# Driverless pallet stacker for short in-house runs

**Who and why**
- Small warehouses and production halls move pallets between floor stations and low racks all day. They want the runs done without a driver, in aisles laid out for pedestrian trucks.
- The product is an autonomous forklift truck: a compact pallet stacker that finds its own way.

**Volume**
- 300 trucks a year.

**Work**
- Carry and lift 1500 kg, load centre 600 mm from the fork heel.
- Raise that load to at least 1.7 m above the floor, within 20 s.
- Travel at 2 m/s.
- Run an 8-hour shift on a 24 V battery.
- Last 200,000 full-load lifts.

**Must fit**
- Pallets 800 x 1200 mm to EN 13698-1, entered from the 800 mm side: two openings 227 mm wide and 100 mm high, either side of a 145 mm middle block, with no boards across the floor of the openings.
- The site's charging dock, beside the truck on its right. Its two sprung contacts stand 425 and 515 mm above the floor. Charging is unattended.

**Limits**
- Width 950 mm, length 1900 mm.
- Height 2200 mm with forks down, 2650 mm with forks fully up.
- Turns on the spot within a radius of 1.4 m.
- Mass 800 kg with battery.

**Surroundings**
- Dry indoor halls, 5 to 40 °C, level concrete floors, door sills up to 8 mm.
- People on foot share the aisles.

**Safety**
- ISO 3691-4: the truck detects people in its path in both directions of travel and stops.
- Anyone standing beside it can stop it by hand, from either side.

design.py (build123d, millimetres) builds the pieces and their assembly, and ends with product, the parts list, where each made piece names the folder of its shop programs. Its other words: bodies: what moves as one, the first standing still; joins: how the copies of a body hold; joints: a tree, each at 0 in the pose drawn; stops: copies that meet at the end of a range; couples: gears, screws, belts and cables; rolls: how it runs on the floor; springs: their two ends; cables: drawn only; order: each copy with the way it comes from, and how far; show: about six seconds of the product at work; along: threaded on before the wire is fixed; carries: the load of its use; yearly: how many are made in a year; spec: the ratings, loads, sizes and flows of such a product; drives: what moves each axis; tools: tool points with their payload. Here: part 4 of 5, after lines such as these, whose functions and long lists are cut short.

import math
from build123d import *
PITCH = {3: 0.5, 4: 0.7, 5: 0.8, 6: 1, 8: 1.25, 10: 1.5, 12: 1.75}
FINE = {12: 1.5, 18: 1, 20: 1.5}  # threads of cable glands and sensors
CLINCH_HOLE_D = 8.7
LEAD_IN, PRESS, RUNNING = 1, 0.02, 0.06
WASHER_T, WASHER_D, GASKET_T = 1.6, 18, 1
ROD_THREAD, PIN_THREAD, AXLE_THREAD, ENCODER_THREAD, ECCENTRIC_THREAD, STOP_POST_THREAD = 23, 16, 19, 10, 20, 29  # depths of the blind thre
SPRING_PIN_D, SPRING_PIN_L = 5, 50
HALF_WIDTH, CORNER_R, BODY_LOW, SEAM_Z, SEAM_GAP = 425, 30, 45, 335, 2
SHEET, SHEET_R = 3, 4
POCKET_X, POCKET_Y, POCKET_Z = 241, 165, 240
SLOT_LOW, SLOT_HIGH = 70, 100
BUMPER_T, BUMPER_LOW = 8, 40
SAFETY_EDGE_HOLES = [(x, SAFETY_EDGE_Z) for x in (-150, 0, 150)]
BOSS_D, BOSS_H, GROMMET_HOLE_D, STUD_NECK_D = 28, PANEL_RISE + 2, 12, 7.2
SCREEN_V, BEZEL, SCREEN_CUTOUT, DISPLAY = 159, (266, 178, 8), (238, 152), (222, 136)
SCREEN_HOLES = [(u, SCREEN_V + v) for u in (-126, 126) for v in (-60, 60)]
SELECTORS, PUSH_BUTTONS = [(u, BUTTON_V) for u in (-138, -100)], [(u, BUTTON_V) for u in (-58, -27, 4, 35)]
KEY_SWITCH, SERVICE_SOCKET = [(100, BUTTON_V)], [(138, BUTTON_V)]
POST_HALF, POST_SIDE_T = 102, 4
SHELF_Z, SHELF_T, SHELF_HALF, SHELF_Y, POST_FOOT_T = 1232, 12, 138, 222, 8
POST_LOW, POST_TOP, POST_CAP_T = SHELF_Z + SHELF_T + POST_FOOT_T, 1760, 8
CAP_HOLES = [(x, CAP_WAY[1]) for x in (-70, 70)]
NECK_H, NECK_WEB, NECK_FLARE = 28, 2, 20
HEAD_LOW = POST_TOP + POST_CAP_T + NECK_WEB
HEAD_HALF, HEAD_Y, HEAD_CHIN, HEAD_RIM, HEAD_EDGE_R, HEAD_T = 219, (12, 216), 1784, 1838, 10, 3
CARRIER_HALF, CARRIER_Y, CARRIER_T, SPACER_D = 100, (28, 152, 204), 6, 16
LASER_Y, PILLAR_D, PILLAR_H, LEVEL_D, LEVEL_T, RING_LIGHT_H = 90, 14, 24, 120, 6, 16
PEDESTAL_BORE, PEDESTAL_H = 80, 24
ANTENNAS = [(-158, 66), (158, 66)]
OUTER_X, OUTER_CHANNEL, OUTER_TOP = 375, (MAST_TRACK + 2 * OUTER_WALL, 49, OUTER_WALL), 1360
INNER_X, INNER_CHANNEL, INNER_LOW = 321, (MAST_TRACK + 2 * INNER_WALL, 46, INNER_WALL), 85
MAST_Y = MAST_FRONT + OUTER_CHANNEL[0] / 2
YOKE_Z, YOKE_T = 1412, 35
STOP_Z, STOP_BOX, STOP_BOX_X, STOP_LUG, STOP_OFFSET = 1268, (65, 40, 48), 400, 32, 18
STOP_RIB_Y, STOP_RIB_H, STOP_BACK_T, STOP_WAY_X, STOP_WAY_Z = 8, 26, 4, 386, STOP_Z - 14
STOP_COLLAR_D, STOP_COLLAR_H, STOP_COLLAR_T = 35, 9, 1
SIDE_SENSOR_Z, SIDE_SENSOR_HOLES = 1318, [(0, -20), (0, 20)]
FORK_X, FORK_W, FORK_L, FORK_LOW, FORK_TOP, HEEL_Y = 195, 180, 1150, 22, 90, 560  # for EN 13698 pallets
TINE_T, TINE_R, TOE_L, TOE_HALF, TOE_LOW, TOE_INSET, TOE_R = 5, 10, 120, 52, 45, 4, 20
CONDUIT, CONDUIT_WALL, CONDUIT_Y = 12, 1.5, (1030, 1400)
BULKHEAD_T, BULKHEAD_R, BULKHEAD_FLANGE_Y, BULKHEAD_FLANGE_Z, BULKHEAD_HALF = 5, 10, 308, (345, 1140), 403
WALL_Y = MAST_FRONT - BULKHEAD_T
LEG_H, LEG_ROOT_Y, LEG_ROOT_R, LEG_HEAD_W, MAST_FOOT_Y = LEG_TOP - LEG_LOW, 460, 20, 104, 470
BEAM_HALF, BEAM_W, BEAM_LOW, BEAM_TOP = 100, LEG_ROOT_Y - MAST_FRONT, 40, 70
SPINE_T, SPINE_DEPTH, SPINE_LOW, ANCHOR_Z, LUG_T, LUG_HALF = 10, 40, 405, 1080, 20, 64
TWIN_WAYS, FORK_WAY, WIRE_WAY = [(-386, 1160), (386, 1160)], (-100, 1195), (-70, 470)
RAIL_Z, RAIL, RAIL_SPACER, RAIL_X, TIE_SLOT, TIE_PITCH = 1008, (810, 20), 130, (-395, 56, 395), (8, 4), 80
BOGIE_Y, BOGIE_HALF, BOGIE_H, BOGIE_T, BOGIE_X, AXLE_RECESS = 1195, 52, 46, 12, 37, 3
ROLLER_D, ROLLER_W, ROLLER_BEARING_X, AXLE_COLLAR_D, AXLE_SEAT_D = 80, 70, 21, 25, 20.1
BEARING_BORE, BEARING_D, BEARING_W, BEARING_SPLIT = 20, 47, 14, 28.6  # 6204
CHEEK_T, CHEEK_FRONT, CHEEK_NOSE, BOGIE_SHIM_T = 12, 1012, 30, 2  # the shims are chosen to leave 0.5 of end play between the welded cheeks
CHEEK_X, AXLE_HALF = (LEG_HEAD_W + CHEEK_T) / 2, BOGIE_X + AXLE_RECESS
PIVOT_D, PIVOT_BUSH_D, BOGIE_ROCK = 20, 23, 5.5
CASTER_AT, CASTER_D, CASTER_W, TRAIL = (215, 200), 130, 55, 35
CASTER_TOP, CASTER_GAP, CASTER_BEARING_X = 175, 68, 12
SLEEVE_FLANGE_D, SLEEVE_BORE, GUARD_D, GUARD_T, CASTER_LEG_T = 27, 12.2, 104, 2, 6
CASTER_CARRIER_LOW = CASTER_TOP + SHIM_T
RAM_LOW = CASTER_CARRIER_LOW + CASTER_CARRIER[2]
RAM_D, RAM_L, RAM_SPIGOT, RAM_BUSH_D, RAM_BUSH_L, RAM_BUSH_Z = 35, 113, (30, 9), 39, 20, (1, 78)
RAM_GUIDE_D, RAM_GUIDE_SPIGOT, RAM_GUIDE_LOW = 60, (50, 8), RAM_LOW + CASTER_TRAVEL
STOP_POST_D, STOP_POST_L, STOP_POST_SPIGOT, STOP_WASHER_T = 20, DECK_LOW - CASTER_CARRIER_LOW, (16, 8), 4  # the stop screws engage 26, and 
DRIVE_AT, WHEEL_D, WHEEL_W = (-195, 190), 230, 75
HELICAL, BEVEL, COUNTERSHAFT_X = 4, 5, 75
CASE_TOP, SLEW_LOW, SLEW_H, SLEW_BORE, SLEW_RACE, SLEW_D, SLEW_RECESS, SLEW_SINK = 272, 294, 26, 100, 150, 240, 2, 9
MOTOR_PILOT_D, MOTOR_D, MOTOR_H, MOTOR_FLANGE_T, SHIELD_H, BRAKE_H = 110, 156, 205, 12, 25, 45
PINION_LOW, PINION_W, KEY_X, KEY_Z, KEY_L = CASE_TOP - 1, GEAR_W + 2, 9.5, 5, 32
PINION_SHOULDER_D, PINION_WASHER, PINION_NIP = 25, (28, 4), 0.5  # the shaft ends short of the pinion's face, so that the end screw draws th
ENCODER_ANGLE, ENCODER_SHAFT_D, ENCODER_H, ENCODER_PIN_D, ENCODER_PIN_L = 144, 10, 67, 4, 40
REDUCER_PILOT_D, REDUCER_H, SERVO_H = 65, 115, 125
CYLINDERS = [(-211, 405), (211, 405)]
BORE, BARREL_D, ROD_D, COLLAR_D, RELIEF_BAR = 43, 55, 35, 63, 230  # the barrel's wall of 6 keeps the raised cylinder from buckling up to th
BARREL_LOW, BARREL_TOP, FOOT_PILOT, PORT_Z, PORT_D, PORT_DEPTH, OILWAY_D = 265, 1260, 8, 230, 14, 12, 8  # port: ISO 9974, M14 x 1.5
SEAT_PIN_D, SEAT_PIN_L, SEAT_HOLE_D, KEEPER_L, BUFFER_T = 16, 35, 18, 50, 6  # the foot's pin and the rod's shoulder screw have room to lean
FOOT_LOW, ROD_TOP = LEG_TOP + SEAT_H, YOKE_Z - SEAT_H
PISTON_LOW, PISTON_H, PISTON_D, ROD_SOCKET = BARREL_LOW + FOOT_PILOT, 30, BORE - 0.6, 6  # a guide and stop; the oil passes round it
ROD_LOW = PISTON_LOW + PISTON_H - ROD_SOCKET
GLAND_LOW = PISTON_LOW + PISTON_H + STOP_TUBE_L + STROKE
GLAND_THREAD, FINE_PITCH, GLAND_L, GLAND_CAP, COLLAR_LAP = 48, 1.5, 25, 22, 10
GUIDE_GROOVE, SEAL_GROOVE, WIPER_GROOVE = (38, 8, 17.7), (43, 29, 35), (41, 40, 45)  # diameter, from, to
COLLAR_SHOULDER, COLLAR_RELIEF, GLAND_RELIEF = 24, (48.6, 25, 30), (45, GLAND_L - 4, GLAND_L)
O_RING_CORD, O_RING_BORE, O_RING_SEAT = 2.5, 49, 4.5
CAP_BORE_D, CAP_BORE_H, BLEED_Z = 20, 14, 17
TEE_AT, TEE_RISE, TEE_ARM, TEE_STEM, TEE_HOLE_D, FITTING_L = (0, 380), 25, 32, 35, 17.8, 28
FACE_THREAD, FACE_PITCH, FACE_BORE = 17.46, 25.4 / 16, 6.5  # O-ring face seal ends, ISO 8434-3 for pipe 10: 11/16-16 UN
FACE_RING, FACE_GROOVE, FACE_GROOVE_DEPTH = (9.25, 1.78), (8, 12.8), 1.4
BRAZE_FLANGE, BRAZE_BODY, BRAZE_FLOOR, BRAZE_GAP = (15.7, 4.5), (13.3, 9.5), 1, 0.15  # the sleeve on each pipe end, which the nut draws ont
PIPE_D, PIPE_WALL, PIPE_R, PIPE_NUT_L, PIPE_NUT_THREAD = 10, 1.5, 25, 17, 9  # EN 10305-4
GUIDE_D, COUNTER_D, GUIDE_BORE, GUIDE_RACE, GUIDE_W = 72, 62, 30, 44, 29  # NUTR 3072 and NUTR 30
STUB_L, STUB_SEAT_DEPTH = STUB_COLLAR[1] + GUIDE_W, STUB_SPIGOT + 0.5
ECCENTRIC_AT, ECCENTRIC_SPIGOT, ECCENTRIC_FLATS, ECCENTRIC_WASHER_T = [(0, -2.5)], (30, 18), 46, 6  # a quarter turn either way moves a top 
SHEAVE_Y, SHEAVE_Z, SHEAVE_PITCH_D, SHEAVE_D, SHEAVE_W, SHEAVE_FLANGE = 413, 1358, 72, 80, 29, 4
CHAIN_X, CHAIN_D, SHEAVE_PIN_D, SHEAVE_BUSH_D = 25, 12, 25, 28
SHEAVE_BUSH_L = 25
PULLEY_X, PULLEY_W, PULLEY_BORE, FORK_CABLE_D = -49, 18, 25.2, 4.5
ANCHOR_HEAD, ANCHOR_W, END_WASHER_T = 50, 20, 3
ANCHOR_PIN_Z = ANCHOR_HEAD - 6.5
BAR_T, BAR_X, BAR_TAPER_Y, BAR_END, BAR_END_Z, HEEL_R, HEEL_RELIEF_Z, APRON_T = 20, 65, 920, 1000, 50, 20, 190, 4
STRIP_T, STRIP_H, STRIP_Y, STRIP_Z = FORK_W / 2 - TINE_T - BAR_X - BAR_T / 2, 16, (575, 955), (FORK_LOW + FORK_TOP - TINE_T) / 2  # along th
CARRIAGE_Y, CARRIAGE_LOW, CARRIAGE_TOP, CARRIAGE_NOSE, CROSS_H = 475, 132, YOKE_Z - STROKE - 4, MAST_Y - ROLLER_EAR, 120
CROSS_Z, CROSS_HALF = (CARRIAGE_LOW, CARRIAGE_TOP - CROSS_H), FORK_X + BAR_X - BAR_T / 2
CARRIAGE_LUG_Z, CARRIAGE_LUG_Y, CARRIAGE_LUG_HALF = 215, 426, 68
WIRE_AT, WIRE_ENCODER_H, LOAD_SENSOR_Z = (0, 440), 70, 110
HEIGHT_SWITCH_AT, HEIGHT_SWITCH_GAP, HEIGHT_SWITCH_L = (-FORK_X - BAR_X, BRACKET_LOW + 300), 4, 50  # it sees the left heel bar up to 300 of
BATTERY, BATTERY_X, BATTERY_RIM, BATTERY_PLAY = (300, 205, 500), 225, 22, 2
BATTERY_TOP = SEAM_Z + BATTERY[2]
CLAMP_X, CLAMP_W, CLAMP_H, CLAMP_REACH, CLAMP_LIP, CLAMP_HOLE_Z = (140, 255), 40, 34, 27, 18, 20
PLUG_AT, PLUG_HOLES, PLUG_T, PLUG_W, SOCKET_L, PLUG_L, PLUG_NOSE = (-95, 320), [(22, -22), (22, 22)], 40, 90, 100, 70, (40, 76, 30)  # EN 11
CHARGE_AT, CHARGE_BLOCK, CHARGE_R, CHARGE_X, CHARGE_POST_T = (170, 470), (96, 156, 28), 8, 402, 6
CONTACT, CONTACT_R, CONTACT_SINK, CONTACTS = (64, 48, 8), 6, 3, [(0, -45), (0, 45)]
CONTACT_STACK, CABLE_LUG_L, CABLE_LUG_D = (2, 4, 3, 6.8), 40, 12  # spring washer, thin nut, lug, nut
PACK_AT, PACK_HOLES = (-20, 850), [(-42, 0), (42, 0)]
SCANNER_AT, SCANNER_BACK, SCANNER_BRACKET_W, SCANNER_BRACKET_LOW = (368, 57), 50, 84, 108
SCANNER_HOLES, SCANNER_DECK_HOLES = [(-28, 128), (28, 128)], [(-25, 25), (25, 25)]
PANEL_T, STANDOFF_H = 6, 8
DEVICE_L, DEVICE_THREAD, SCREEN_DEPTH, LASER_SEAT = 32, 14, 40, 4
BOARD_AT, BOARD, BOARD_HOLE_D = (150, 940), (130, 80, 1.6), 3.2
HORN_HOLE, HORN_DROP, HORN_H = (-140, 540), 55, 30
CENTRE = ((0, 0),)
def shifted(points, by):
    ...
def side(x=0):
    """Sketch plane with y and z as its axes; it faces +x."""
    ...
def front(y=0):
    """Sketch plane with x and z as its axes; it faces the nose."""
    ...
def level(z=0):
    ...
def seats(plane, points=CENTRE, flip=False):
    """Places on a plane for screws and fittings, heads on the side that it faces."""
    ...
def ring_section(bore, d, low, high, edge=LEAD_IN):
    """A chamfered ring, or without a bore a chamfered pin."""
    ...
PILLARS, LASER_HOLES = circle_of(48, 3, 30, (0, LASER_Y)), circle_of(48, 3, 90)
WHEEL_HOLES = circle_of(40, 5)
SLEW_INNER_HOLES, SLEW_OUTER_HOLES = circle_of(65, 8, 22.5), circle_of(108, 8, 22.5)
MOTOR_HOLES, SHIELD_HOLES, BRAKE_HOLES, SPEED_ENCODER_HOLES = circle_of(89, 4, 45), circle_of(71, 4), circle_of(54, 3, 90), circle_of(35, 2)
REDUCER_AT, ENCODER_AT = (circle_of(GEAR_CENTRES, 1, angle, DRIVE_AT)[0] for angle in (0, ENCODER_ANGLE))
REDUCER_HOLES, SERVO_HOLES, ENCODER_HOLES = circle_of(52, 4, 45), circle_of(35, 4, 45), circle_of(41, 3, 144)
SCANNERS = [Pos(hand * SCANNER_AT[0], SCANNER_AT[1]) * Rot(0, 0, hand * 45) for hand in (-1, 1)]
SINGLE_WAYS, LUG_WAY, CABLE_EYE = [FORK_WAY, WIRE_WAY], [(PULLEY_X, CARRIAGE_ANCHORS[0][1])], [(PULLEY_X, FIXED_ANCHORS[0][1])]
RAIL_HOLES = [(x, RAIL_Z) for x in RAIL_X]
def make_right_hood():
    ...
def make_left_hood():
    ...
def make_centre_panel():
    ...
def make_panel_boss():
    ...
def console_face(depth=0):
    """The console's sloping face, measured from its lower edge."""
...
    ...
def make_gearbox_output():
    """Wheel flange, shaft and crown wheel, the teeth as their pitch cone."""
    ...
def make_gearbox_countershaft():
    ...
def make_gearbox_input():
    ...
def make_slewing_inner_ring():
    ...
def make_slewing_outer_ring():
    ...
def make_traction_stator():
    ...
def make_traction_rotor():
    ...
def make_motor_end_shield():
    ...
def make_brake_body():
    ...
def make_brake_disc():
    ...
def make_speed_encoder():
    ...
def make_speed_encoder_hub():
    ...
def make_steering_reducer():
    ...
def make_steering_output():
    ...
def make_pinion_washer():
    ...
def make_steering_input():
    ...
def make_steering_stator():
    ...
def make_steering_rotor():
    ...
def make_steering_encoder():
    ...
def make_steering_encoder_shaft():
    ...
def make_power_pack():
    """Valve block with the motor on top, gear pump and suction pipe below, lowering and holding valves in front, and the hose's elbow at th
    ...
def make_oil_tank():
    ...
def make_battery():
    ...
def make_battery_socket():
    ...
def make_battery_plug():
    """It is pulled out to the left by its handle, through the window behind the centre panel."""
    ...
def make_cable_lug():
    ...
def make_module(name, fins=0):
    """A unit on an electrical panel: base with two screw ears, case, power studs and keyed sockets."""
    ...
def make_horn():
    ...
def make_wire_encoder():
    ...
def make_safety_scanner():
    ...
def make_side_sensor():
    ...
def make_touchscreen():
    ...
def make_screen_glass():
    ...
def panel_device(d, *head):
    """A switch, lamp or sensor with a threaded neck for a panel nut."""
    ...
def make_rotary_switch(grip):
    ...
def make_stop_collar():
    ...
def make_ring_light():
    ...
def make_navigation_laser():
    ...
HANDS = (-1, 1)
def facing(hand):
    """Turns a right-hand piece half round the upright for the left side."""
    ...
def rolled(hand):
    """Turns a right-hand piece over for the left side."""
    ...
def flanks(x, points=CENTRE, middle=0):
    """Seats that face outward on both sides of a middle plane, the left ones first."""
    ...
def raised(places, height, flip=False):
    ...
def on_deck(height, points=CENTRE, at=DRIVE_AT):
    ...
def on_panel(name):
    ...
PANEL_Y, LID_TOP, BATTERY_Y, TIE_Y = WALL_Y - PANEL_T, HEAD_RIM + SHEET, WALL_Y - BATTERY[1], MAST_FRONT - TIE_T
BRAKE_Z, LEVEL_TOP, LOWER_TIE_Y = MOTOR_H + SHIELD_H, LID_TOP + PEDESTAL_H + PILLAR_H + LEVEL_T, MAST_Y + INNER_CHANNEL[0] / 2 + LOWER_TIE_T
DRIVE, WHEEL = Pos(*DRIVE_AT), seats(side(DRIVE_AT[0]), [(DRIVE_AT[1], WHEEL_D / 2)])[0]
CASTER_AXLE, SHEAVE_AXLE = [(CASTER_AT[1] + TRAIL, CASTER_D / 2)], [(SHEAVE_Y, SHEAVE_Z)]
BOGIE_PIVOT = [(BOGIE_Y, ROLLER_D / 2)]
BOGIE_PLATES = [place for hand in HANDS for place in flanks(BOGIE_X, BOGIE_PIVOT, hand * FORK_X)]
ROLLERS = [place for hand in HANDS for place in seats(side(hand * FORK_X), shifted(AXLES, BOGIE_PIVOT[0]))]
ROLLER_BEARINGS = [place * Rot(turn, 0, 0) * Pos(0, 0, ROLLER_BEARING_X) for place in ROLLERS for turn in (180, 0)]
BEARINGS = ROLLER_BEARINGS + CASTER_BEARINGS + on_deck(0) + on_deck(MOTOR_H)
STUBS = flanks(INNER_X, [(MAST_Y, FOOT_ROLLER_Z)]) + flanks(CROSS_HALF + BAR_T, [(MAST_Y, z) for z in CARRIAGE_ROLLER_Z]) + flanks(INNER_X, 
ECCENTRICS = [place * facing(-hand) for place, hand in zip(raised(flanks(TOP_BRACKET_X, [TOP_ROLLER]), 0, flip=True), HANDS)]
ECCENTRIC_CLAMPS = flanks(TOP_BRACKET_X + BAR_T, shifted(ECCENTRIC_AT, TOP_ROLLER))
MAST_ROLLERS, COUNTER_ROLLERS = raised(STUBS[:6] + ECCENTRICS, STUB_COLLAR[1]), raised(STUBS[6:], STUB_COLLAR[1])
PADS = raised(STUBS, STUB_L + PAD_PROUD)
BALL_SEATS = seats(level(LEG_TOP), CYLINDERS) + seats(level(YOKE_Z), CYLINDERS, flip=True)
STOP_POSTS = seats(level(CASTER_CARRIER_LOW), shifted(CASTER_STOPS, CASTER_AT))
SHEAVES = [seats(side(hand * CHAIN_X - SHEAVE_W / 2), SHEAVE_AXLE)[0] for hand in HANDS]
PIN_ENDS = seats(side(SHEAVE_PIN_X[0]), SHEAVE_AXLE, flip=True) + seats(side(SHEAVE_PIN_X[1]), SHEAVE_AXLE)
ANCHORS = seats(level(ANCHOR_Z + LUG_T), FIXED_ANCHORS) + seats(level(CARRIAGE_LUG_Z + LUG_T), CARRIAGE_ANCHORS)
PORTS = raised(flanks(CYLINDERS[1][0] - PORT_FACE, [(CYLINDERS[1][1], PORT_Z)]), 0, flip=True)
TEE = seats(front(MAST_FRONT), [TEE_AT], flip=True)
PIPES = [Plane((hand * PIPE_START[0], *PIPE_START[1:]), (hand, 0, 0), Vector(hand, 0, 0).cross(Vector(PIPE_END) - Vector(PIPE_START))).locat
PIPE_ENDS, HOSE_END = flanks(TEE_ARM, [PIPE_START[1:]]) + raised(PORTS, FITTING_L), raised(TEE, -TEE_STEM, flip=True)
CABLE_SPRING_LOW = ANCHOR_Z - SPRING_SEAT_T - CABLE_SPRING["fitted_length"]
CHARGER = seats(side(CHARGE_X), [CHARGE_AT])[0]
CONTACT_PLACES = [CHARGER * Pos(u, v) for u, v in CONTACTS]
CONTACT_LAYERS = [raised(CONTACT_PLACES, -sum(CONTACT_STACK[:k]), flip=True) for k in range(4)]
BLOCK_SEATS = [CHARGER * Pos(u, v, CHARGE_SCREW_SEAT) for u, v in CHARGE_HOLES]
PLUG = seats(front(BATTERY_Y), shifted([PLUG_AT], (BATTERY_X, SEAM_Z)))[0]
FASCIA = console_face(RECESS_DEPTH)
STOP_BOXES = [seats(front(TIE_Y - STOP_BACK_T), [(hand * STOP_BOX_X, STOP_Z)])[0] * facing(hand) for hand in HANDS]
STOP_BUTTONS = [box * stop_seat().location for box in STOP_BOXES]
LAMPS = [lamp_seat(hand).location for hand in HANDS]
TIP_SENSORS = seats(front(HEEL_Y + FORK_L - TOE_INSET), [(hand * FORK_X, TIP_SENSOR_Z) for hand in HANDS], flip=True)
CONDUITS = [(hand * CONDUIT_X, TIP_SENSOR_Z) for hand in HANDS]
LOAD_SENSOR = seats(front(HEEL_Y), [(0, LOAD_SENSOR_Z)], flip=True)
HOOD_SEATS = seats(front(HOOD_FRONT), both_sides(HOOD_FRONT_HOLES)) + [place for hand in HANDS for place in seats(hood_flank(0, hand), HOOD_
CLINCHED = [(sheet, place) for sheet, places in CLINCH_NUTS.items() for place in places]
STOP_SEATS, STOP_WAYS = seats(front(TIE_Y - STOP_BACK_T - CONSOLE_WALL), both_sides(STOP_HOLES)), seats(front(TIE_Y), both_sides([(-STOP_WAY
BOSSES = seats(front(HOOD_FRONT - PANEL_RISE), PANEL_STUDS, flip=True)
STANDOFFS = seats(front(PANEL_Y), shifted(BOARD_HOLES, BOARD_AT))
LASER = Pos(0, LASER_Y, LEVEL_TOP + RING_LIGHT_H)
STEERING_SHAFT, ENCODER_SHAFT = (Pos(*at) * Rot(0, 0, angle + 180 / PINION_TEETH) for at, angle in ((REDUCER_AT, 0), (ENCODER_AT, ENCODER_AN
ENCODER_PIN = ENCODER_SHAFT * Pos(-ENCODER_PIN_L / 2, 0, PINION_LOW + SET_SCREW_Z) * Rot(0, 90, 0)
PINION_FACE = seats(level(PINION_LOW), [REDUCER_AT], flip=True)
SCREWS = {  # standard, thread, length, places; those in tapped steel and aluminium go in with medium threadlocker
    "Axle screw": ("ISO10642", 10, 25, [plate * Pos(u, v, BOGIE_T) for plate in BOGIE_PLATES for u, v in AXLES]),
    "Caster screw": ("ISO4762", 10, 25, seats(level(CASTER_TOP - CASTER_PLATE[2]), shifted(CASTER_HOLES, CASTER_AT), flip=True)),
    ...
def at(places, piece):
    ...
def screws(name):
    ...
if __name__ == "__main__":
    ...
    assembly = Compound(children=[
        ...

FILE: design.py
        *at([Pos(0, 0, (BODY_LOW + SLOT_LOW) / 2) * rolled(hand) for hand in HANDS], make_corner_guard()),  # Corner guard
        Pos(BATTERY_X, BATTERY_Y, SEAM_Z) * make_battery_stop(),  # Battery stop-1
        CHARGER * make_contact_post(),  # Contact post-1
        *at(BOGIE_PLATES, make_bogie_plate()),  # Bogie plate
        *at(raised(BOGIE_PLATES, BOGIE_T), make_pivot_bush()),  # Bogie bush
        *at(raised(BOGIE_PLATES, LEG_HEAD_W / 2 - BOGIE_X - BOGIE_SHIM_T), make_ring(PIVOT_D + 0.1, 28, BOGIE_SHIM_T)),  # Bogie shim
        *at(flanks(FORK_X, BOGIE_PIVOT), make_bogie_pin()),  # Bogie pin
        *at([*(Pos(hand * (FORK_X + CHEEK_X), BOGIE_Y, (ROLLER_D - SPRING_PIN_L) / 2) for hand in HANDS), *seats(front(SHEAVE_Y + SPRING_PIN_L / 2), [(0, SHEAVE_Z)])],
            make_ring(3, SPRING_PIN_D + 2 * PRESS, SPRING_PIN_L)),  # Spring pin
        *at(ROLLERS, make_load_roller()),  # Load roller
        *at(ROLLERS, make_roller_axle()),  # Roller axle
        *at(raised(ROLLER_BEARINGS, BEARING_W), make_ring(AXLE_SEAT_D, 28, BOGIE_X - ROLLER_BEARING_X - BEARING_W)),  # Roller washer
        *at(BEARINGS, make_ring(BEARING_BORE, BEARING_SPLIT, BEARING_W)),  # Bearing inner ring
        *at(BEARINGS, make_ring(BEARING_SPLIT + 0.1, BEARING_D, BEARING_W)),  # Bearing outer ring
        Pos(*CASTER_AT, RAM_GUIDE_LOW) * make_caster_guide(),  # Caster guide-1
        *at([Pos(*CASTER_AT, RAM_GUIDE_LOW + z) for z in RAM_BUSH_Z], make_ring(RAM_D, RAM_BUSH_D + 2 * PRESS, RAM_BUSH_L)),  # Caster bush
        Pos(*CASTER_AT, RAM_LOW) * make_caster_spring(),  # Caster spring-1
        Pos(*CASTER_AT, RAM_LOW) * make_caster_ram(),  # Caster ram-1
        Pos(*CASTER_AT, CASTER_CARRIER_LOW) * make_caster_carrier(),  # Caster carrier-1
        *at(STOP_POSTS, make_stop_post()),  # Stop post
        *at(raised(STOP_POSTS, -STOP_WASHER_T), make_ring(10.5, 28, STOP_WASHER_T)),  # Stop washer
        Pos(*CASTER_AT, CASTER_TOP) * make_caster_shim(),  # Caster shim-1
        Pos(*CASTER_AT, CASTER_TOP) * make_caster_plate(),  # Caster plate-1
        Pos(*CASTER_AT, CASTER_TOP) * make_caster_fork(),  # Caster fork-1
        *at(seats(side(CASTER_AT[0]), CASTER_AXLE), make_caster_wheel()),  # Caster wheel
        *at(flanks(0, CASTER_AXLE, CASTER_AT[0]), make_caster_sleeve()),  # Caster sleeve
        *at(flanks(CASTER_GAP / 2 - GUARD_T, CASTER_AXLE, CASTER_AT[0]), make_thread_guard()),  # Thread guard
        flanks(CASTER_GAP / 2 + CASTER_LEG_T, CASTER_AXLE, CASTER_AT[0])[0] * make_nut(12, 18, 10.8, 3.6),  # Caster nut-1
        DRIVE * make_gearbox_case(),  # Gearbox case-1
        DRIVE * make_gearbox_input(),  # Gearbox input-1
        DRIVE * Pos(COUNTERSHAFT_X) * make_gearbox_countershaft(),  # Gearbox countershaft-1
        WHEEL * make_gearbox_output(),  # Gearbox output-1
        WHEEL * make_drive_wheel(),  # Drive wheel-1
        Pos(*DRIVE_AT, CASE_TOP) * make_ring_gear(),  # Ring gear-1
        Pos(*DRIVE_AT, SLEW_LOW) * make_slewing_inner_ring(),  # Slewing bearing inner ring-1
        Pos(*DRIVE_AT, SLEW_LOW) * make_slewing_outer_ring(),  # Slewing bearing outer ring-1
        *at(on_deck(0), make_traction_stator()),  # Traction motor stator
        *at(on_deck(0), make_traction_rotor()),  # Traction motor rotor
        *at(on_deck(MOTOR_H), make_motor_end_shield()),  # Motor end shield
        *at(on_deck(BRAKE_Z), make_brake_body()),  # Brake body
        *at(on_deck(BRAKE_Z), make_brake_disc()),  # Brake disc
        *at(on_deck(BRAKE_Z + BRAKE_H), make_speed_encoder()),  # Speed encoder
        *at(on_deck(BRAKE_Z + BRAKE_H), make_speed_encoder_hub()),  # Speed encoder hub
        Pos(*REDUCER_AT, SEAM_Z) * make_steering_reducer(),  # Steering reducer case-1
        STEERING_SHAFT * Pos(0, 0, SEAM_Z) * make_steering_output(),  # Steering reducer output-1
        Pos(*REDUCER_AT, SEAM_Z + REDUCER_H) * make_steering_input(),  # Steering reducer input-1
        Pos(*REDUCER_AT, SEAM_Z + REDUCER_H) * make_steering_stator(),  # Steering motor stator-1
        Pos(*REDUCER_AT, SEAM_Z + REDUCER_H) * make_steering_rotor(),  # Steering motor rotor-1
        STEERING_SHAFT * Pos(0, 0, PINION_LOW) * make_steering_pinion(),  # Steering pinion-1
        STEERING_SHAFT * Pos(KEY_X, 0, PINION_LOW + KEY_Z) * make_key(),  # Pinion key-1
        *at(PINION_FACE, make_pinion_washer()),  # Pinion washer
        Pos(*ENCODER_AT, SEAM_Z) * make_steering_encoder(),  # Steering encoder-1
        ENCODER_SHAFT * Pos(0, 0, SEAM_Z) * make_steering_encoder_shaft(),  # Steering encoder shaft-1
        ENCODER_SHAFT * Pos(0, 0, PINION_LOW) * make_encoder_pinion(),  # Encoder pinion-1
        ENCODER_PIN * make_ring(2.4, ENCODER_PIN_D + 2 * PRESS, ENCODER_PIN_L),  # Encoder pin-1
        *at([Pos(*place, FOOT_LOW) * facing(hand) for place, hand in zip(CYLINDERS, HANDS)], make_cylinder_foot()),  # Cylinder foot
        *at(seats(level(BARREL_LOW), CYLINDERS), make_cylinder_barrel()),  # Cylinder barrel
        *at(seats(level(BARREL_TOP - COLLAR_LAP), CYLINDERS), make_cylinder_collar()),  # Cylinder collar
        *at(seats(level(GLAND_LOW), CYLINDERS), make_cylinder_gland()),  # Cylinder gland
        *at(seats(level(GLAND_LOW), CYLINDERS), make_rod_wiper()),  # Rod wiper
        *at(seats(level(PISTON_LOW), CYLINDERS), make_piston()),  # Piston
        *at(seats(level(GLAND_LOW), CYLINDERS), make_rod_seal()),  # Rod seal
        *at(seats(level(GLAND_LOW + sum(GLAND_RELIEF[1:]) / 2), CYLINDERS), make_o_ring(GLAND_RELIEF[0], O_RING_CORD)),  # Gland O-ring
        *at(seats(level(ROD_LOW), CYLINDERS), make_piston_rod()),  # Piston rod
        *at(seats(level(PISTON_LOW + PISTON_H), CYLINDERS), make_stop_tube()),  # Stop tube
        *at(seats(level(GLAND_LOW + GUIDE_GROOVE[1]), CYLINDERS), make_rod_guide_ring()),  # Rod guide ring
        *at(BALL_SEATS, make_spherical_washer()),  # Spherical washer
        *at(BALL_SEATS, make_conical_seat()),  # Conical seat

        *at(seats(level(YOKE_Z + YOKE_T), CYLINDERS), make_ring(SEAT_PIN_D, 28, BUFFER_T)),  # Yoke buffer
        *at(seats(level(ROD_TOP), CYLINDERS), make_yoke_screw()),  # Yoke screw
        *at(seats(front(CYLINDERS[0][1] + COLLAR_D / 2), [(x, BARREL_TOP - COLLAR_LAP + BLEED_Z) for x, _ in CYLINDERS], flip=True), make_bleed_valve()),  # Bleed nipple
        *at(PORTS, make_hose_fitting()),  # Hose fitting
        *at(TEE, make_bulkhead_tee()),  # Bulkhead tee
        *at(raised(TEE, -BULKHEAD_T, flip=True), make_nut(FACE_THREAD, 27, 8)),  # Tee nut
        *at(HOSE_END, make_hose_elbow()),  # Hose elbow
        *at(PIPES, make_oil_pipe()),  # Oil pipe
        *at(PIPE_ENDS, make_pipe_sleeve()),  # Pipe sleeve
        *at(PIPE_ENDS, make_pipe_nut()),  # Pipe nut
        *at(raised(PIPE_ENDS + HOSE_END, -FACE_GROOVE_DEPTH / 2), make_o_ring(*FACE_RING)),  # Face O-ring
        Pos(PACK_AT[0], WALL_Y, PACK_AT[1]) * make_power_pack(),  # Power pack-1
        Pos(PACK_AT[0], WALL_Y, PACK_AT[1]) * make_oil_tank(),  # Oil tank-1
        Pos(0, MAST_Y, YOKE_Z) * make_yoke(),  # Yoke-1
        Pos(-INNER_X, MAST_Y, INNER_LOW) * facing(-1) * make_left_inner_channel(),  # Left inner channel-1
        Pos(INNER_X, MAST_Y, INNER_LOW) * make_right_inner_channel(),  # Right inner channel-1
        Pos(0, LOWER_TIE_Y, INNER_LOW) * make_lower_tie(),  # Lower tie-1
        Pos(0, SHEAVE_Y, SHEAVE_Z) * make_sheave_hanger(),  # Sheave hanger-1
        *at(seats(side(), SHEAVE_AXLE), make_sheave_pin()),  # Sheave pin
        *at(SHEAVES, make_chain_sheave()),  # Chain sheave
        *at(raised(SHEAVES, (SHEAVE_W - SHEAVE_BUSH_L) / 2), make_ring(SHEAVE_PIN_D, SHEAVE_BUSH_D + 2 * PRESS, SHEAVE_BUSH_L)),  # Sheave bush
        *at(seats(side(PULLEY_X - PULLEY_W / 2), SHEAVE_AXLE), make_cable_pulley()),  # Cable pulley
        *at(PIN_ENDS + raised(ECCENTRICS, STUB_L), make_ring(8.4, 36, END_WASHER_T)),  # End washer
        *at(STUBS, make_roller_stub()),  # Roller stub
        *at(ECCENTRICS, make_roller_eccentric()),  # Roller eccentric
        *at(ECCENTRIC_CLAMPS, make_ring(12.5, 40, ECCENTRIC_WASHER_T)),  # Eccentric washer
        *at(MAST_ROLLERS, make_ring(GUIDE_BORE, GUIDE_RACE, GUIDE_W)),  # Mast roller inner ring
        *at(MAST_ROLLERS, make_roller_ring(GUIDE_D)),  # Mast roller outer ring
        *at(COUNTER_ROLLERS, make_ring(GUIDE_BORE, GUIDE_RACE, GUIDE_W)),  # Counter roller inner ring
        *at(COUNTER_ROLLERS, make_roller_ring(COUNTER_D)),  # Counter roller outer ring
        *at(PADS, make_thrust_pad()),  # Thrust pad
        *at(ANCHORS, make_chain_anchor()),  # Chain anchor
        *at(raised(ANCHORS, ANCHOR_PIN_Z), make_chain_end()),  # Chain end
        *at(ANCHORS + raised(ANCHORS, -LUG_T, flip=True), make_nut(12, 18, 10.8)),  # Anchor nut
        Pos(*CABLE_EYE[0], CABLE_SPRING_LOW) * make_cable_spring(),  # Cable spring-1
        Pos(*CABLE_EYE[0], CABLE_SPRING_LOW) * make_cable_collar(),  # Cable collar-1
        Pos(*CABLE_EYE[0], ANCHOR_Z) * make_spring_seat(),  # Spring seat-1
        *at([Pos(hand * (FORK_X + BAR_X)) for hand in HANDS], make_outer_heel_bar()),  # Outer heel bar
        *at([Pos(hand * (FORK_X - BAR_X)) for hand in HANDS], make_inner_heel_bar()),  # Inner heel bar
        *at([Pos(0, CARRIAGE_Y, z) for z in CROSS_Z], make_carriage_plate()),  # Carriage plate
        Pos(0, 0, CARRIAGE_LUG_Z) * make_carriage_lug(),  # Carriage lug-1
        Pos(0, HEEL_Y) * make_fork_apron(),  # Fork apron-1
        *at([Pos(hand * FORK_X, HEEL_Y) for hand in HANDS], make_tine()),  # Tine
        *at(seats(front(STRIP_Y[1]), [(hand * FORK_X + k * (BAR_X + (BAR_T + STRIP_T) / 2), STRIP_Z) for hand in HANDS for k in HANDS]), make_tine_strip()),  # Tine strip
        *at([Pos(hand * FORK_X, HEEL_Y + FORK_L) for hand in HANDS], make_fork_toe()),  # Fork toe
        *at(seats(front(CONDUIT_Y[1]), CONDUITS), make_fork_conduit()),  # Fork conduit
        *at([place for y in CONDUIT_Y for place in seats(front(y), CONDUITS, y == CONDUIT_Y[1])], make_conduit_bush()),  # Conduit bush
        *at(TIP_SENSORS, panel_device(18, (23, 0), (23, 3, 1), (0, 3))),  # Photoelectric sensor
        *at(raised(LOAD_SENSOR, -0.5), panel_device(18, (0, 0))),  # Pallet sensor
        *at(raised(TIP_SENSORS, -TINE_T, flip=True) + raised(LOAD_SENSOR, -APRON_T, flip=True) + seats(front(WALL_Y), [HEIGHT_SWITCH_AT]), make_nut(18, 24, 4)),  # Sensor nut
        *at(seats(front(CARRIAGE_NOSE - HEIGHT_SWITCH_GAP), [HEIGHT_SWITCH_AT]), round_part(*ring_section(0, 18, 0, HEIGHT_SWITCH_L))),  # Height switch
        Pos(*WIRE_AT, BEAM_TOP) * make_wire_encoder(),  # Lift encoder-1
        Pos(*WIRE_AT, CARRIAGE_LUG_Z) * round_part((0, -14), (10, -14, 2), (10, 0), (6, 0), (6, 10), (0, 10)),  # Wire end-1
        Pos(BATTERY_X, BATTERY_Y, SEAM_Z) * make_battery(),  # Battery-1
        *at([Pos(x, WALL_Y, BATTERY_TOP) for x in CLAMP_X], make_battery_clamp()),  # Battery clamp
        PLUG * make_battery_socket(),  # Battery socket-1
        PLUG * make_battery_plug(),  # Battery plug-1
        CHARGER * make_contact_block(),  # Contact block-1
        *at(BLOCK_SEATS, make_ring(6.4, 12, WASHER_T)),  # Contact block washer
        *at(raised(CONTACT_PLACES, CHARGE_BLOCK[2] - CONTACT_SINK), make_charging_contact()),  # Charging contact
        *at(CONTACT_LAYERS[0], make_ring(8.4, 18, CONTACT_STACK[0])),  # Contact washer
        *at(CONTACT_LAYERS[1], make_nut(8, 13, CONTACT_STACK[1])),  # Thin contact nut
        *at(CONTACT_LAYERS[2], make_cable_lug()),  # Cable lug
        *at(CONTACT_LAYERS[3], make_nut(8, 13, CONTACT_STACK[3])),  # Contact nut
        front(WALL_Y).location * make_power_panel(),  # Power panel-1
        front(WALL_Y).location * make_control_panel(),  # Control panel-1
        on_panel("traction") * make_module("traction"),  # Traction controller-1
        on_panel("steering") * make_module("steering"),  # Steering controller-1
        on_panel("converter") * make_module("converter", 11),  # Converter-1
        on_panel("pump") * make_module("pump"),  # Pump controller-1
        on_panel("branch fuses") * make_module("branch fuses"),  # Branch fuse holder-1
        on_panel("main contactor") * make_module("main contactor"),  # Main contactor-1
        on_panel("pump contactor") * make_module("pump contactor"),  # Pump contactor-1
        on_panel("precharge") * make_module("precharge"),  # Precharge unit-1
        on_panel("fuse") * make_module("fuse"),  # Fuse holder-1
        on_panel("computer") * make_module("computer", 15),  # Computer-1
        on_panel("safety") * make_module("safety"),  # Safety controller-1
        on_panel("network") * make_module("network"),  # Network unit-1
        *at(STANDOFFS, make_standoff(3, 5.5, STANDOFF_H, 5)),  # Standoff
        *at(seats(front(PANEL_Y - STANDOFF_H), [BOARD_AT]), make_io_board()),  # IO board
        *at(seats(front(WALL_Y), [HORN_HOLE]), make_horn()),  # Horn
        *at([place for _, place in CLINCHED], round_part((6, -0.9), (CLINCH_HOLE_D, -0.9), (CLINCH_HOLE_D, 0), (11, 0), (11, 4), (6, 4))),  # Clinch nut
        *at(seats(front(WALL_Y), TWIN_WAYS), make_cable_gland(20, 24, 12)),  # Twin cable gland
        *at(seats(front(WALL_Y), SINGLE_WAYS) + seats(level(CARRIAGE_LUG_Z + LUG_T), LUG_WAY) + STOP_WAYS, make_cable_gland(12, 15, 5)),  # Cable gland
        Pos(0, LASER_Y, LID_TOP) * make_cable_grommet(SHEET, CARRIER_T + 2),  # Lid grommet-1
        Pos(0, LASER_Y, LEVEL_TOP) * make_cable_grommet(LEVEL_T),  # Laser grommet-1
        *at(seats(front(WALL_Y), RAIL_HOLES), make_standoff(6, 13, RAIL_SPACER, 10)),  # Rail spacer
        front(WALL_Y - RAIL_SPACER).location * make_loom_rail(),  # Loom rail-1
        *at(SCANNERS, make_safety_scanner()),  # Safety scanner
        *at(SCANNERS, round_part((0, SLOT_LOW + 4), (66, SLOT_LOW + 4), (86, SLOT_HIGH + 2), (0, SLOT_HIGH + 2))),  # Scanner window
        *at(SCANNERS, make_scanner_bracket()),  # Scanner bracket
        *at(STOP_BOXES, make_stop_box()),  # Stop box
        *at([seats(front(TIE_Y - STOP_BACK_T / 2), [(hand * STOP_BOX_X, STOP_Z)])[0] * rolled(hand) for hand in HANDS], make_stop_box_back()),  # Stop box back
        *at(STOP_SEATS, make_ring(5.3, 10, 1)),  # Stop box washer
        *at(STOP_BUTTONS, make_stop_collar()),  # Stop button collar
        *at(raised(STOP_BUTTONS, STOP_COLLAR_T), panel_device(22, (29, 0), (29, 6), (20, 6), (20, 12), (34, 12), (34, 19), (24, 25), (0, 27))),  # Emergency stop button
        *at(flanks(OUTER_X, [(MAST_Y, SIDE_SENSOR_Z)]), make_side_sensor()),  # Side sensor
        Pos(0, 0, SHELF_Z + SHELF_T) * make_post_foot(),  # Post foot-1
        *at([Pos(hand * (POST_HALF - POST_SIDE_T / 2)) for hand in HANDS], make_post_side()),  # Post side
        Location() * make_post_front(),  # Post front-1
        Location() * make_post_back(),  # Post back-1
        Pos(0, 0, POST_TOP) * make_post_cap(),  # Post cap-1
        Pos(0, 0, HEAD_LOW) * make_neck(),  # Neck-1
        Location() * make_head_shell(),  # Head shell-1
        *at(seats(level(HEAD_LOW - NECK_WEB), CAP_HOLES), make_ring(8.4, SPACER_D, NECK_WEB + HEAD_T)),  # Head spacer
        Location() * make_head_carrier(),  # Head carrier-1
        Pos(0, 0, HEAD_RIM) * make_head_lid(),  # Head lid-1
        *at(seats(level(LID_TOP), ANTENNAS), panel_device(16, (30, 0), (28, 62, 3), (0, 62))),  # Antenna
        *at(LAMPS, make_ring(22, 36, GASKET_T)),  # Lamp gasket
        *at(raised(LAMPS, GASKET_T - 0.15), panel_device(22, (54, 0), (54, 14), (48, 23), (34, 29), (0, 32))),  # Side lamp
        Pos(0, LASER_Y, LID_TOP) * make_laser_pedestal(),  # Laser pedestal-1
        *at(seats(level(LID_TOP + PEDESTAL_H), PILLARS), make_laser_pillar()),  # Laser pillar
        Pos(0, LASER_Y, LEVEL_TOP - LEVEL_T) * make_levelling_plate(),  # Levelling plate-1
        Pos(0, LASER_Y, LEVEL_TOP) * make_ring_light(),  # Ring light-1
        LASER * make_navigation_laser(),  # Navigation laser-1
        LASER * round_part((0, 38), (56, 38), (66, 80), (0, 80)),  # Laser window-1
        LASER * round_part((0, 80), (76, 80), (76, 88, 2), (0, 88)),  # Laser cap-1
        Location() * make_console_bracket(),  # Console bracket-1
        console_face().location * make_console(),  # Console-1
        *at(seats(FASCIA, [(0, SCREEN_V)]), make_touchscreen()),  # Touchscreen
        *at(seats(FASCIA, [(0, SCREEN_V)]), make_screen_glass()),  # Screen glass
        *at(seats(FASCIA, SELECTORS), make_rotary_switch(8)),  # Selector switch
        *at(seats(FASCIA, KEY_SWITCH), make_rotary_switch(3)),  # Key switch
        *at(seats(FASCIA, SERVICE_SOCKET), panel_device(22, (29, 0), (29, 9, 2), (18, 9), (18, 7), (0, 7))),  # Service socket
        *at(seats(FASCIA, PUSH_BUTTONS), panel_device(16, (21, 0), (21, 3, 1), (14, 3), (14, 4), (0, 4))),  # Push button
        *at(raised(seats(FASCIA, SELECTORS + KEY_SWITCH + SERVICE_SOCKET) + STOP_BUTTONS + LAMPS, -SHEET, flip=True), make_nut(22, 26, 5)),  # Large panel nut
        *at(raised(seats(FASCIA, PUSH_BUTTONS) + seats(level(LID_TOP), ANTENNAS), -SHEET, flip=True), make_nut(16, 19, 4)),  # Small panel nut
        Pos(0, SHEET) * make_bumper(),  # Bumper-1
        Pos(0, SHEET - BUMPER_T) * make_safety_edge(),  # Safety edge-1
        Location() * make_skirt(),  # Skirt-1
        *at([Pos(0, 0, SLOT_HIGH + POCKET_Z - SEAM_GAP) * rolled(-1), Location()], make_scanner_cover()),  # Scanner cover
        Location() * make_cover_frame(),  # Cover frame-1
        Location() * make_left_hood(),  # Left hood-1
        Location() * make_right_hood(),  # Right hood-1
        *at(console_seats() + HOOD_SEATS, make_ring(6.4, WASHER_D, WASHER_T)),  # Cover washer
        Location() * make_centre_panel(),  # Centre panel-1
        *at(BOSSES, make_panel_boss()),  # Panel boss
        *at(raised(BOSSES, BOSS_H), make_ball_stud()),  # Ball stud
        *at(raised(BOSSES, BOSS_H), make_stud_grommet()),  # Stud grommet
        *screws("Axle screw"),  # Axle screw
        *screws("Caster screw"),  # Caster screw
        *screws("Caster bolt"),  # Caster bolt
        *screws("Caster stop screw"),  # Caster stop screw
        *screws("Wheel bolt"),  # Wheel bolt
        *screws("Ring gear screw"),  # Ring gear screw
        *screws("Deck screw"),  # Deck screw
        *screws("Slewing ring screw"),  # Slewing ring screw
        *screws("Motor screw"),  # Motor screw
        *screws("End shield screw"),  # End shield screw
        *screws("Brake screw"),  # Brake screw
        *screws("Speed encoder screw"),  # Speed encoder screw
        *screws("Steering screw"),  # Steering screw
        *screws("Servo screw"),  # Servo screw
        *screws("Pinion set screw"),  # Pinion set screw
        *screws("Pinion end screw"),  # Pinion end screw
        *screws("Piston screw"),  # Piston screw
        *screws("Lower tie screw"),  # Lower tie screw
        *screws("Sheave screw"),  # Sheave screw
        *screws("Pad screw"),  # Pad screw
        *screws("Top roller screw"),  # Top roller screw
        *screws("Eccentric screw"),  # Eccentric screw
        *screws("Wire encoder screw"),  # Wire encoder screw
        *screws("Power pack screw"),  # Power pack screw
        *screws("Bulkhead screw"),  # Bulkhead screw
        *screws("Rail screw"),  # Rail screw
        *screws("Battery stop screw"),  # Battery stop screw
        *screws("Plug screw"),  # Plug screw
        *screws("Contact screw"),  # Contact screw
        *screws("Contact block screw"),  # Contact block screw
        *screws("Scanner screw"),  # Scanner screw
        *screws("Scanner bracket screw"),  # Scanner bracket screw
        *screws("Panel screw"),  # Panel screw
        *screws("Unit screw"),  # Unit screw
        *screws("Board screw"),  # Board screw
        *screws("Post screw"),  # Post screw
        *screws("Head screw"),  # Head screw
        *screws("Lid screw"),  # Lid screw
        *screws("Pillar screw"),  # Pillar screw
        *screws("Laser screw"),  # Laser screw
        *screws("Stop box screw"),  # Stop box screw
        *screws("Side sensor screw"),  # Side sensor screw
        *screws("Screen screw"),  # Screen screw
        *screws("Console screw"),  # Console screw
        *screws("Bumper screw"),  # Bumper screw
        *screws("Safety edge screw"),  # Safety edge screw
        *screws("Skirt screw"),  # Skirt screw
        *screws("Cover frame screw"),  # Cover frame screw
        *screws("Hood screw"),  # Hood screw
    ])


# ---------------------------------------------------------------- pieces

X, Y, Z = [1, 0, 0], [0, 1, 0], [0, 0, 1]
LEFT, RIGHT, NOSE, REAR, BELOW, ABOVE = [-1, 0, 0], X, [0, -1, 0], Y, [0, 0, -1], Z
S355, S235, C45, ALUMINIUM, POM = "structural steel S355", "mild steel S235", "steel C45", "aluminium 5052-H32", "acetal (POM)"
RED, BLACK, GREY, POST_GREY, ZINC = "#c22e1c paint", "#2b2c31 paint", "#37393e paint", "#454c5c paint", "zinc steel"


def made(material, finish, *names):
    return {name: {"folder": name.lower().replace(" ", "_"), "material": material, "finish": finish} for name in names}


def bought(what, finish, grams, threads=(), material=None):
    return {"bought": what, "finish": finish, "grams": grams, **({"threads": list(threads)} if threads else {}), **({"material": material} if material else {})}


def tapped(plane, d, depth, points=CENTRE, pitch=None, male=False):
    """Threads that run from a plane into the piece behind it."""
    return [{"male": male, "d": d, "pitch": pitch or PITCH[d], "from": list(plane.from_local_coords((u, v, 0))), "to": list(plane.from_local_coords((u, v, -depth)))} for u, v in points]


def device(what, finish, grams, d):
    return bought(what, finish, grams, tapped(level(), d, DEVICE_THREAD, pitch=1, male=True))


GEARBOX = "helical and bevel wheel gearbox 20:1, 500 N m, oil filled, with tapered roller bearings and lip seals"
MOTOR = "AC traction motor 24 V 2.5 kW, 10 N m at 2400 rpm, 3400 rpm top, with sensor bearing"
SERVO, REDUCER = "steering servo motor 24 V 400 W, 1.27 N m at 3000 rpm, with encoder", "planetary reducer 50:1, size 90, 120 N m"
SLEWING = "sealed four-point slewing bearing 100 x 240 x 28"
CASTER = "heavy swivel caster bracket 800 kg, plate 138 x 110"
BRAKE = "spring-applied brake 24 V 30 W, 20 N m"
SPEED_ENCODER, ANGLE_ENCODER = "hollow-shaft safety encoder 58 mm, 24 V", "absolute multiturn safety encoder 58 mm, 24 V"
PACK = "hydraulic power pack 24 V 2.2 kW, 5.8 l/min, with 3 l tank, breather, check valve, 230 bar relief, pressure sensor, and a proportional lowering valve behind a normally shut holding valve"
CONNECTOR = "keyed battery connector 320 A, plug with pull handle"
MAST_ROLLER = "support roller bearing NUTR 3072 X, 30 x 72 x 29, full complement, cylindrical tread"
COUNTER_BEARING = "support roller bearing NUTR 30, 30 x 62 x 29, full complement"
BALL_SEAT = "hardened spherical washer with conical seat, DIN 6319 C17 and D19"
SCANNER, NAVIGATOR, SCREEN = "safety laser scanner 275 deg, protective field 4 m, 24 V 4 W", "navigation laser scanner 360 deg, 24 V 10 W", "touchscreen 10.1 inch, 24 V 12 W"

PIECES = {
    **made(S355, GREY, "Base beam", "Load leg", "Leg cheek", "Roller bracket", "Bulkhead", "Spine", "Anchor lug", "Mast tie", "Cylinder stay", "Post shelf", "Side plate", "Centre rib",
           "Caster guide", "Stop post", "Deck pad", "Drive deck", "Battery deck", "Nose plate", "Corner guard", "Battery stop", "Contact post", "Yoke", "Lower tie", "Sheave hanger",
           "Roller stub", "Carriage plate", "Carriage lug", "Fork apron", "Tine", "Tine strip", "Fork toe", "Fork conduit", "Cylinder foot", "Cylinder barrel", "Cylinder collar", "Bumper"),
    **made(S355, GREY, "Outer channel", "Left inner channel", "Right inner channel"),
    **made(S355, "steel", "Stop tube"),
    **made("wear steel 450 HB", GREY, "Outer heel bar", "Inner heel bar"),  # quenched plate, for the threefold proof load of ISO 2330
    **made("spring steel", "blackened steel", "Caster spring", "Cable spring"),
    **made(S235, POST_GREY, "Post foot", "Post side", "Post front", "Post back", "Post cap"),
    **made(S235, ZINC, "Head carrier", "Console bracket", "Cover frame", "Scanner bracket", "Battery clamp", "Thread guard", "Caster shim", "Loom rail", "Oil pipe"),
    **made(S235, RED, "Skirt"),
    **made(S235, GREY, "Scanner cover", "Stop box back"),
    **made(S355, ZINC, "Bogie plate", "Caster carrier", "Caster ram"),
    **made(C45, "blackened steel", "Roller axle", "Caster sleeve", "Chain sheave", "Ring gear", "Roller eccentric"),
    **made("alloy steel 42CrMo4", "blackened steel", "Bogie pin", "Sheave pin", "Steering pinion", "Encoder pinion"),  # both pinions run in the ring gear's grease
    **made("hardened shaft steel", "chrome", "Piston rod"),
    **made("phosphor bronze", "bronze", "Piston", "Thrust pad"),
    **made("cast iron", "steel", "Cylinder gland"),
    **made(POM, "black plastic", "Cable pulley", "Spring seat", "Contact block"),
    **made("copper", "copper", "Charging contact"),
    **made(ALUMINIUM, "aluminium", "Power panel", "Control panel"),
    **made(ALUMINIUM, GREY, "Head lid", "Levelling plate"),
    **made("aluminium 6061-T6", BLACK, "Laser pedestal", "Laser pillar"),
    **made("ABS", "#c22e1c plastic", "Left hood", "Right hood"),
    **made("ABS", "#2b2c31 plastic", "Centre panel", "Panel boss"),
    **made("ABS", "#37393e plastic", "Head shell"),
    **made("ABS", "#333438 plastic", "Console", "Neck", "Stop box"),
    **made("FR4", "green plastic", "IO board"),
    **{name: {"bought": f"{standard} M{d}x{length}", "finish": "blackened steel"} for name, (standard, d, length, _) in SCREWS.items()},
    "Caster nut": {"bought": "ISO7040 M12"},
    "Anchor nut": {"bought": "ISO4032 M12"},
    "Contact block washer": {"bought": "ISO7089 M6"},
    "Deck washer": {"bought": "ISO7089 M10"},
    "Contact nut": {"bought": "ISO4032 M8"},
    "Thin contact nut": {"bought": "ISO4035 M8"},
    "Cable lug": bought("tinned copper tube lug 25 mm2, M8, with an insulating sleeve", "steel", 14, material="copper"),
    "Bearing inner ring": {"bought": "BEARING 6204"},
    "Bearing outer ring": {"bought": "BEARING 6204"},
    "Spring pin": bought("slotted spring pin ISO 8752 5 x 50", "blackened steel", 5),
    "Encoder pin": bought("slotted spring pin ISO 8752 4 x 40", "blackened steel", 3),
    "Pinion key": bought("parallel key DIN 6885 B 6 x 6 x 32", "steel", 9),
    "Pinion washer": bought("countersunk shaft end washer 6.6 x 28 x 4", ZINC, 17),
    "End washer": bought("shaft end washer 8.4 x 36 x 3", ZINC, 22),
    "Eccentric washer": bought("hardened heavy washer 12.5 x 40 x 6", ZINC, 53),
    "Stop washer": bought("heavy washer DIN 6340 10.5 x 28 x 4", ZINC, 16),
    "Bogie shim": bought("shim washers DIN 988 20 x 28, 1 to 3 thick as needed", "steel", 5),
    "Caster bush": bought("PTFE-lined bronze bush 35 x 39 x 20", "bronze", 36),
    "Roller washer": bought("support washer DIN 988 20 x 28 x 2", "steel", 5),
    "Bogie bush": bought("flanged PTFE-lined bronze bush 20 x 23 x 12", "bronze", 11),
    "Sheave bush": bought("PTFE-lined bronze bush 25 x 28 x 25", "bronze", 24),
    "Load roller": bought("polyurethane load roller 80 x 70 on a steel core", "#3a3530 plastic", 1100),
    "Caster plate": bought(CASTER, ZINC, 1700),
    "Caster fork": bought(CASTER, ZINC, 1400),
    "Caster wheel": bought("polyurethane caster wheel 130 x 55 on an iron centre", "#2a2826 plastic", 2000),
    "Drive wheel": bought("drive wheel 230 x 75, polyurethane bonded to an iron centre, pilot 45, five holes on 80", "#2a2826 plastic", 7200),
    "Gearbox case": bought(GEARBOX, "black paint", 11000, tapped(level(CASE_TOP), 8, 15, SLEW_INNER_HOLES), "cast iron"),
    "Gearbox input": bought(GEARBOX, "steel", 260),
    "Gearbox countershaft": bought(GEARBOX, "steel", 1700),
    "Gearbox output": bought(GEARBOX, "steel", 3300, tapped(level(23), 12, 18, WHEEL_HOLES)),
    "Slewing bearing inner ring": bought(SLEWING, "steel", 1900),
    "Slewing bearing outer ring": bought(SLEWING, "steel", 5400, tapped(level(SLEW_H + SLEW_RECESS), 8, 18, SLEW_OUTER_HOLES)),
    "Traction motor stator": bought(MOTOR, "aluminium", 14000, tapped(level(MOTOR_H), 6, 14, SHIELD_HOLES)),
    "Traction motor rotor": bought(MOTOR, "steel", 6500),
    "Motor end shield": bought("end shield with brake seat for the AC traction motor", "aluminium", 1200, tapped(level(SHIELD_H), 6, 14, BRAKE_HOLES)),
    "Brake body": bought(BRAKE, ZINC, 3000, tapped(level(BRAKE_H), 5, 10, SPEED_ENCODER_HOLES)),
    "Brake disc": bought(BRAKE, "steel", 300),
    "Speed encoder": bought(SPEED_ENCODER, "yellow plastic", 250),
    "Speed encoder hub": bought(SPEED_ENCODER, "steel", 50),
    "Steering reducer case": bought(REDUCER, "aluminium", 2000, tapped(level(REDUCER_H), 5, 10, SERVO_HOLES)),
    "Steering reducer output": bought(REDUCER, "steel", 1100, tapped(level(PINION_LOW - SEAM_Z + PINION_NIP), 6, -PIN_THREAD)),
    "Steering reducer input": bought(REDUCER, "steel", 100),
    "Steering motor stator": bought(SERVO, "black paint", 1700),
    "Steering motor rotor": bought(SERVO, "steel", 700),
    "Steering encoder": bought(ANGLE_ENCODER, "yellow paint", 450),
    "Steering encoder shaft": bought(ANGLE_ENCODER, "steel", 70),
    "Gland O-ring": {"bought": "ORING 45x2.5", "material": "rubber NBR"},
    "Rod seal": bought("polyurethane rod U-seal 35 x 43 x 5.7, 93 Shore A, 400 bar", "blue rubber", 3, material="TPU"),
    "Rod wiper": bought("rod wiper 35 x 41 x 4.7", "blue rubber", 2, material="rubber NBR"),
    "Rod guide ring": {**bought("split rod guide ring 35 x 38 x 9.5, fabric-reinforced polyester", "#8a6a48 plastic", 2), "flexible": True},
    "Spherical washer": bought(BALL_SEAT, "blackened steel", 13),
    "Conical seat": bought(BALL_SEAT, "blackened steel", 20),
    "Yoke buffer": bought("rubber washer 16 x 28 x 6", "black rubber", 3, material="rubber NBR"),
    "Yoke screw": bought("shoulder screw ISO 7379 16 x 50, M12, with thread lock", "blackened steel", 130, tapped(level(), 12, 18, male=True)),
    "Bleed nipple": bought("bleed nipple with self-sealing taper thread M6", ZINC, 5, tapped(level(), 6, 7, male=True)),
    "Hose fitting": bought("face seal port fitting ISO 8434-3, M14 x 1.5 to 11/16-16, with its port seal and burst valve", ZINC, 55,
                           tapped(level(), PORT_D, 12, pitch=FINE_PITCH, male=True) + tapped(level(FITTING_L), FACE_THREAD, 12, pitch=FACE_PITCH, male=True)),

    "Bulkhead tee": bought("face seal bulkhead tee ISO 8434-3, three ends 11/16-16", ZINC, 190, tapped(level(), FACE_THREAD, TEE_STEM, pitch=FACE_PITCH, male=True)
                           + [thread for hand in HANDS for thread in tapped(side(hand * TEE_ARM), FACE_THREAD, hand * 12, [(0, TEE_RISE)], FACE_PITCH, male=True)]),
    "Pipe sleeve": bought("flanged braze sleeve ISO 8434-3 for pipe 10", "steel", 6),
    "Pipe nut": bought("union nut ISO 8434-3, 11/16-16", ZINC, 27, tapped(level(BRAZE_FLANGE[1] / 2), FACE_THREAD, PIPE_NUT_THREAD + BRAZE_FLANGE[1] / 2, pitch=FACE_PITCH)),
    "Face O-ring": {"bought": "ORING 9.25x1.78", "material": "rubber NBR"},
    "Hose elbow": bought("crimped hose end DN6, 90 deg, flat face with swivel nut 11/16-16", ZINC, 110, tapped(level(), FACE_THREAD, PIPE_NUT_THREAD, pitch=FACE_PITCH)),
    "Tee nut": bought("bulkhead lock nut 11/16-16", ZINC, 25, tapped(level(8), FACE_THREAD, 8, pitch=FACE_PITCH)),
    "Power pack": bought(PACK, "aluminium", 10500, tapped(front(), 10, -18, PACK_HOLES)),
    "Oil tank": bought(PACK, "white plastic", 3000),
    "Mast roller inner ring": bought(MAST_ROLLER, "steel", 190),
    "Mast roller outer ring": bought(MAST_ROLLER, "steel", 510),
    "Counter roller inner ring": bought(COUNTER_BEARING, "steel", 180),
    "Counter roller outer ring": bought(COUNTER_BEARING, "steel", 290),
    "Chain anchor": bought("slotted anchor bolt M12 for leaf chain LH0844", ZINC, 125, tapped(level(20), 12, 62, male=True)),
    "Chain end": bought("leaf chain LH0844, 111 pitches, 44.5 kN, with clevis pins and split pins", "blackened steel", 45),  # two ends and the run between them are one chain
    "Cable collar": bought("stepped clamp collar for cable 4.5", "black plastic", 8),
    "Height switch": bought("inductive safety sensor M18, flush, 24 V, range 8, two outputs", "yellow plastic", 70, tapped(level(HEIGHT_SWITCH_L), 18, HEIGHT_SWITCH_L, pitch=1, male=True)),
    "Lift encoder": bought("draw-wire encoder 2 m, CANopen, 24 V", "aluminium", 450),
    "Wire end": bought("swaged wire end M6", "steel", 10, tapped(level(10), 6, 10, male=True)),
    "Photoelectric sensor": device("photoelectric sensor M18, 24 V", "black plastic", 30, 18),
    "Pallet sensor": device("flush photoelectric sensor M18, 24 V", "black plastic", 30, 18),
    "Sensor nut": bought("sensor nut M18 x 1", ZINC, 6, tapped(level(4), 18, 4, pitch=1)),
    "Battery": bought("lithium iron phosphate battery 24 V 206 Ah in a steel case with handle and lifting eyes, with BMS protection on CAN, thermistors, and a fused charge contactor behind plug-in terminals",
                      "black paint", 62000, tapped(front(), 6, 12, shifted(PLUG_HOLES, PLUG_AT))),
    "Battery socket": bought(CONNECTOR, "grey plastic", 400),
    "Battery plug": bought(CONNECTOR, "grey plastic", 450),
    "Traction controller": bought("AC motor controller 24 V 240 A with brake output and safe torque off", "black plastic", 1300),
    "Steering controller": bought("servo controller 24 V 50 A with safe torque off", "black plastic", 600),
    "Converter": bought("isolated DC converter 24 V to 24 V 200 W", "aluminium", 600),
    "Pump controller": bought("DC pump motor controller 24 V 200 A on CAN, with proportional valve output and pressure input", "black plastic", 900),
    "Branch fuse holder": bought("fuse holder with 200 A traction, 150 A pump and 50 A steering fuses", "black plastic", 350),
    "Main contactor": bought("contactor 24 V 350 A with coil suppressor and mirror contact", "black plastic", 770),
    "Pump contactor": bought("contactor 24 V 150 A with coil suppressor and mirror contact", "black plastic", 450),
    "Precharge unit": bought("relay module 24 V: key relay, and precharge relay with a resistor of 10 ohm 50 W", "aluminium", 220),
    "Fuse holder": bought("fuse holder with 300 A main fuse and 15 A logic fuse", "black plastic", 180),
    "Computer": bought("fanless industrial computer 24 V 35 W", "aluminium", 1500),
    "Safety controller": bought("safety controller 24 V 6 W", "yellow plastic", 500),
    "Network unit": bought("Ethernet hub with power over Ethernet and wireless client, 24 V 8 W", "#3b5b85 plastic", 350),
    "Standoff": bought("male-female hexagon standoff M3 x 8", "brass", 2, tapped(level(STANDOFF_H), 3, 6) + tapped(level(), 3, 5, male=True)),
    "Horn": bought("horn 24 V 12 W", "black paint", 220),
    "Safety scanner": bought(SCANNER, "black paint", 600, tapped(front(SCANNER_BACK), 5, -9, SCANNER_HOLES)),
    "Scanner window": bought(SCANNER, "black plastic", 70),
    "Side sensor": bought("time-of-flight obstacle sensor 24 V 3 W", "black plastic", 90),
    "Safety edge": bought("pressure-sensitive safety edge 450 x 36 x 40 on a tapped rail, overtravel 20, two channels", "black plastic", 600, tapped(front(), 5, -10, SAFETY_EDGE_HOLES)),
    "Emergency stop button": device("emergency stop button 22 mm, two break contacts", "red plastic", 60, 22),
    "Stop button collar": bought("yellow collar 35 x 9 for a 22 mm panel hole, ISO 13850", "yellow plastic", 4),
    "Antenna": device("stub antenna 2.4 and 5 GHz, M16 stud", "black plastic", 60, 16),
    "Side lamp": device("dome signal lamp 24 V 2 W", "white plastic", 60, 22),
    "Ring light": bought("green status ring light 24 V 2 W", "#35c9a0 plastic", 140),
    "Navigation laser": bought(NAVIGATOR, "black paint", 600),
    "Laser window": bought(NAVIGATOR, "#7a1410 plastic", 150),
    "Laser cap": bought(NAVIGATOR, "black plastic", 40),
    "Touchscreen": bought(SCREEN, "black plastic", 1200, tapped(level(), 4, -6, shifted(SCREEN_HOLES, (0, -SCREEN_V)))),
    "Screen glass": bought(SCREEN, "white plastic", 110),
    "Selector switch": device("selector switch 22 mm, 24 V", "black plastic", 35, 22),
    "Key switch": device("key switch 22 mm, 24 V", "steel", 55, 22),
    "Service socket": device("service pendant socket 22 mm, 12 poles, with cap", "black plastic", 30, 22),
    "Push button": device("push button 16 mm, 24 V", "steel", 20, 16),
    "Large panel nut": bought("panel nut M22 x 1", "black plastic", 3, tapped(level(5), 22, 5, pitch=1)),
    "Small panel nut": bought("panel nut M16 x 1", ZINC, 4, tapped(level(4), 16, 4, pitch=1)),
    "Cover washer": bought("large washer ISO 7093, 6.4 x 18 x 1.6", "blackened steel", 3),
    "Lamp gasket": bought("flat gasket 22 x 36 x 1", "black rubber", 1, material="rubber EPDM"),
    "Clinch nut": {"bought": "CLINCH M6"},
    "Stop box washer": {"bought": "ISO7089 M5"},
    "Contact washer": bought("conical spring washer DIN 6796 8.4 x 18 x 2", ZINC, 3),
    "Head spacer": bought("steel spacer 8.4 x 16 x 5", ZINC, 6),
    "Rail spacer": bought("male-female hexagon spacer M6 x 130", ZINC, 145, tapped(level(RAIL_SPACER), 6, 12) + tapped(level(), 6, 10, male=True)),
    "Twin cable gland": bought("cable gland M20 x 1.5 with an insert for two cables", "black plastic", 12, tapped(level(), 20, 8, pitch=FINE[20], male=True)),
    "Cable gland": bought("cable gland M12 x 1.5", "black plastic", 4, tapped(level(), 12, 8, pitch=FINE[12], male=True)),
    "Lid grommet": bought("sleeved cable grommet, hole 16, wall 3", "black rubber", 1, material="rubber EPDM"),
    "Laser grommet": bought("cable grommet, hole 16, wall 6", "black rubber", 2, material="rubber EPDM"),
    "Conduit bush": bought("ribbed cable bush for square tube 12 x 1.5", "black plastic", 1, material="HDPE"),
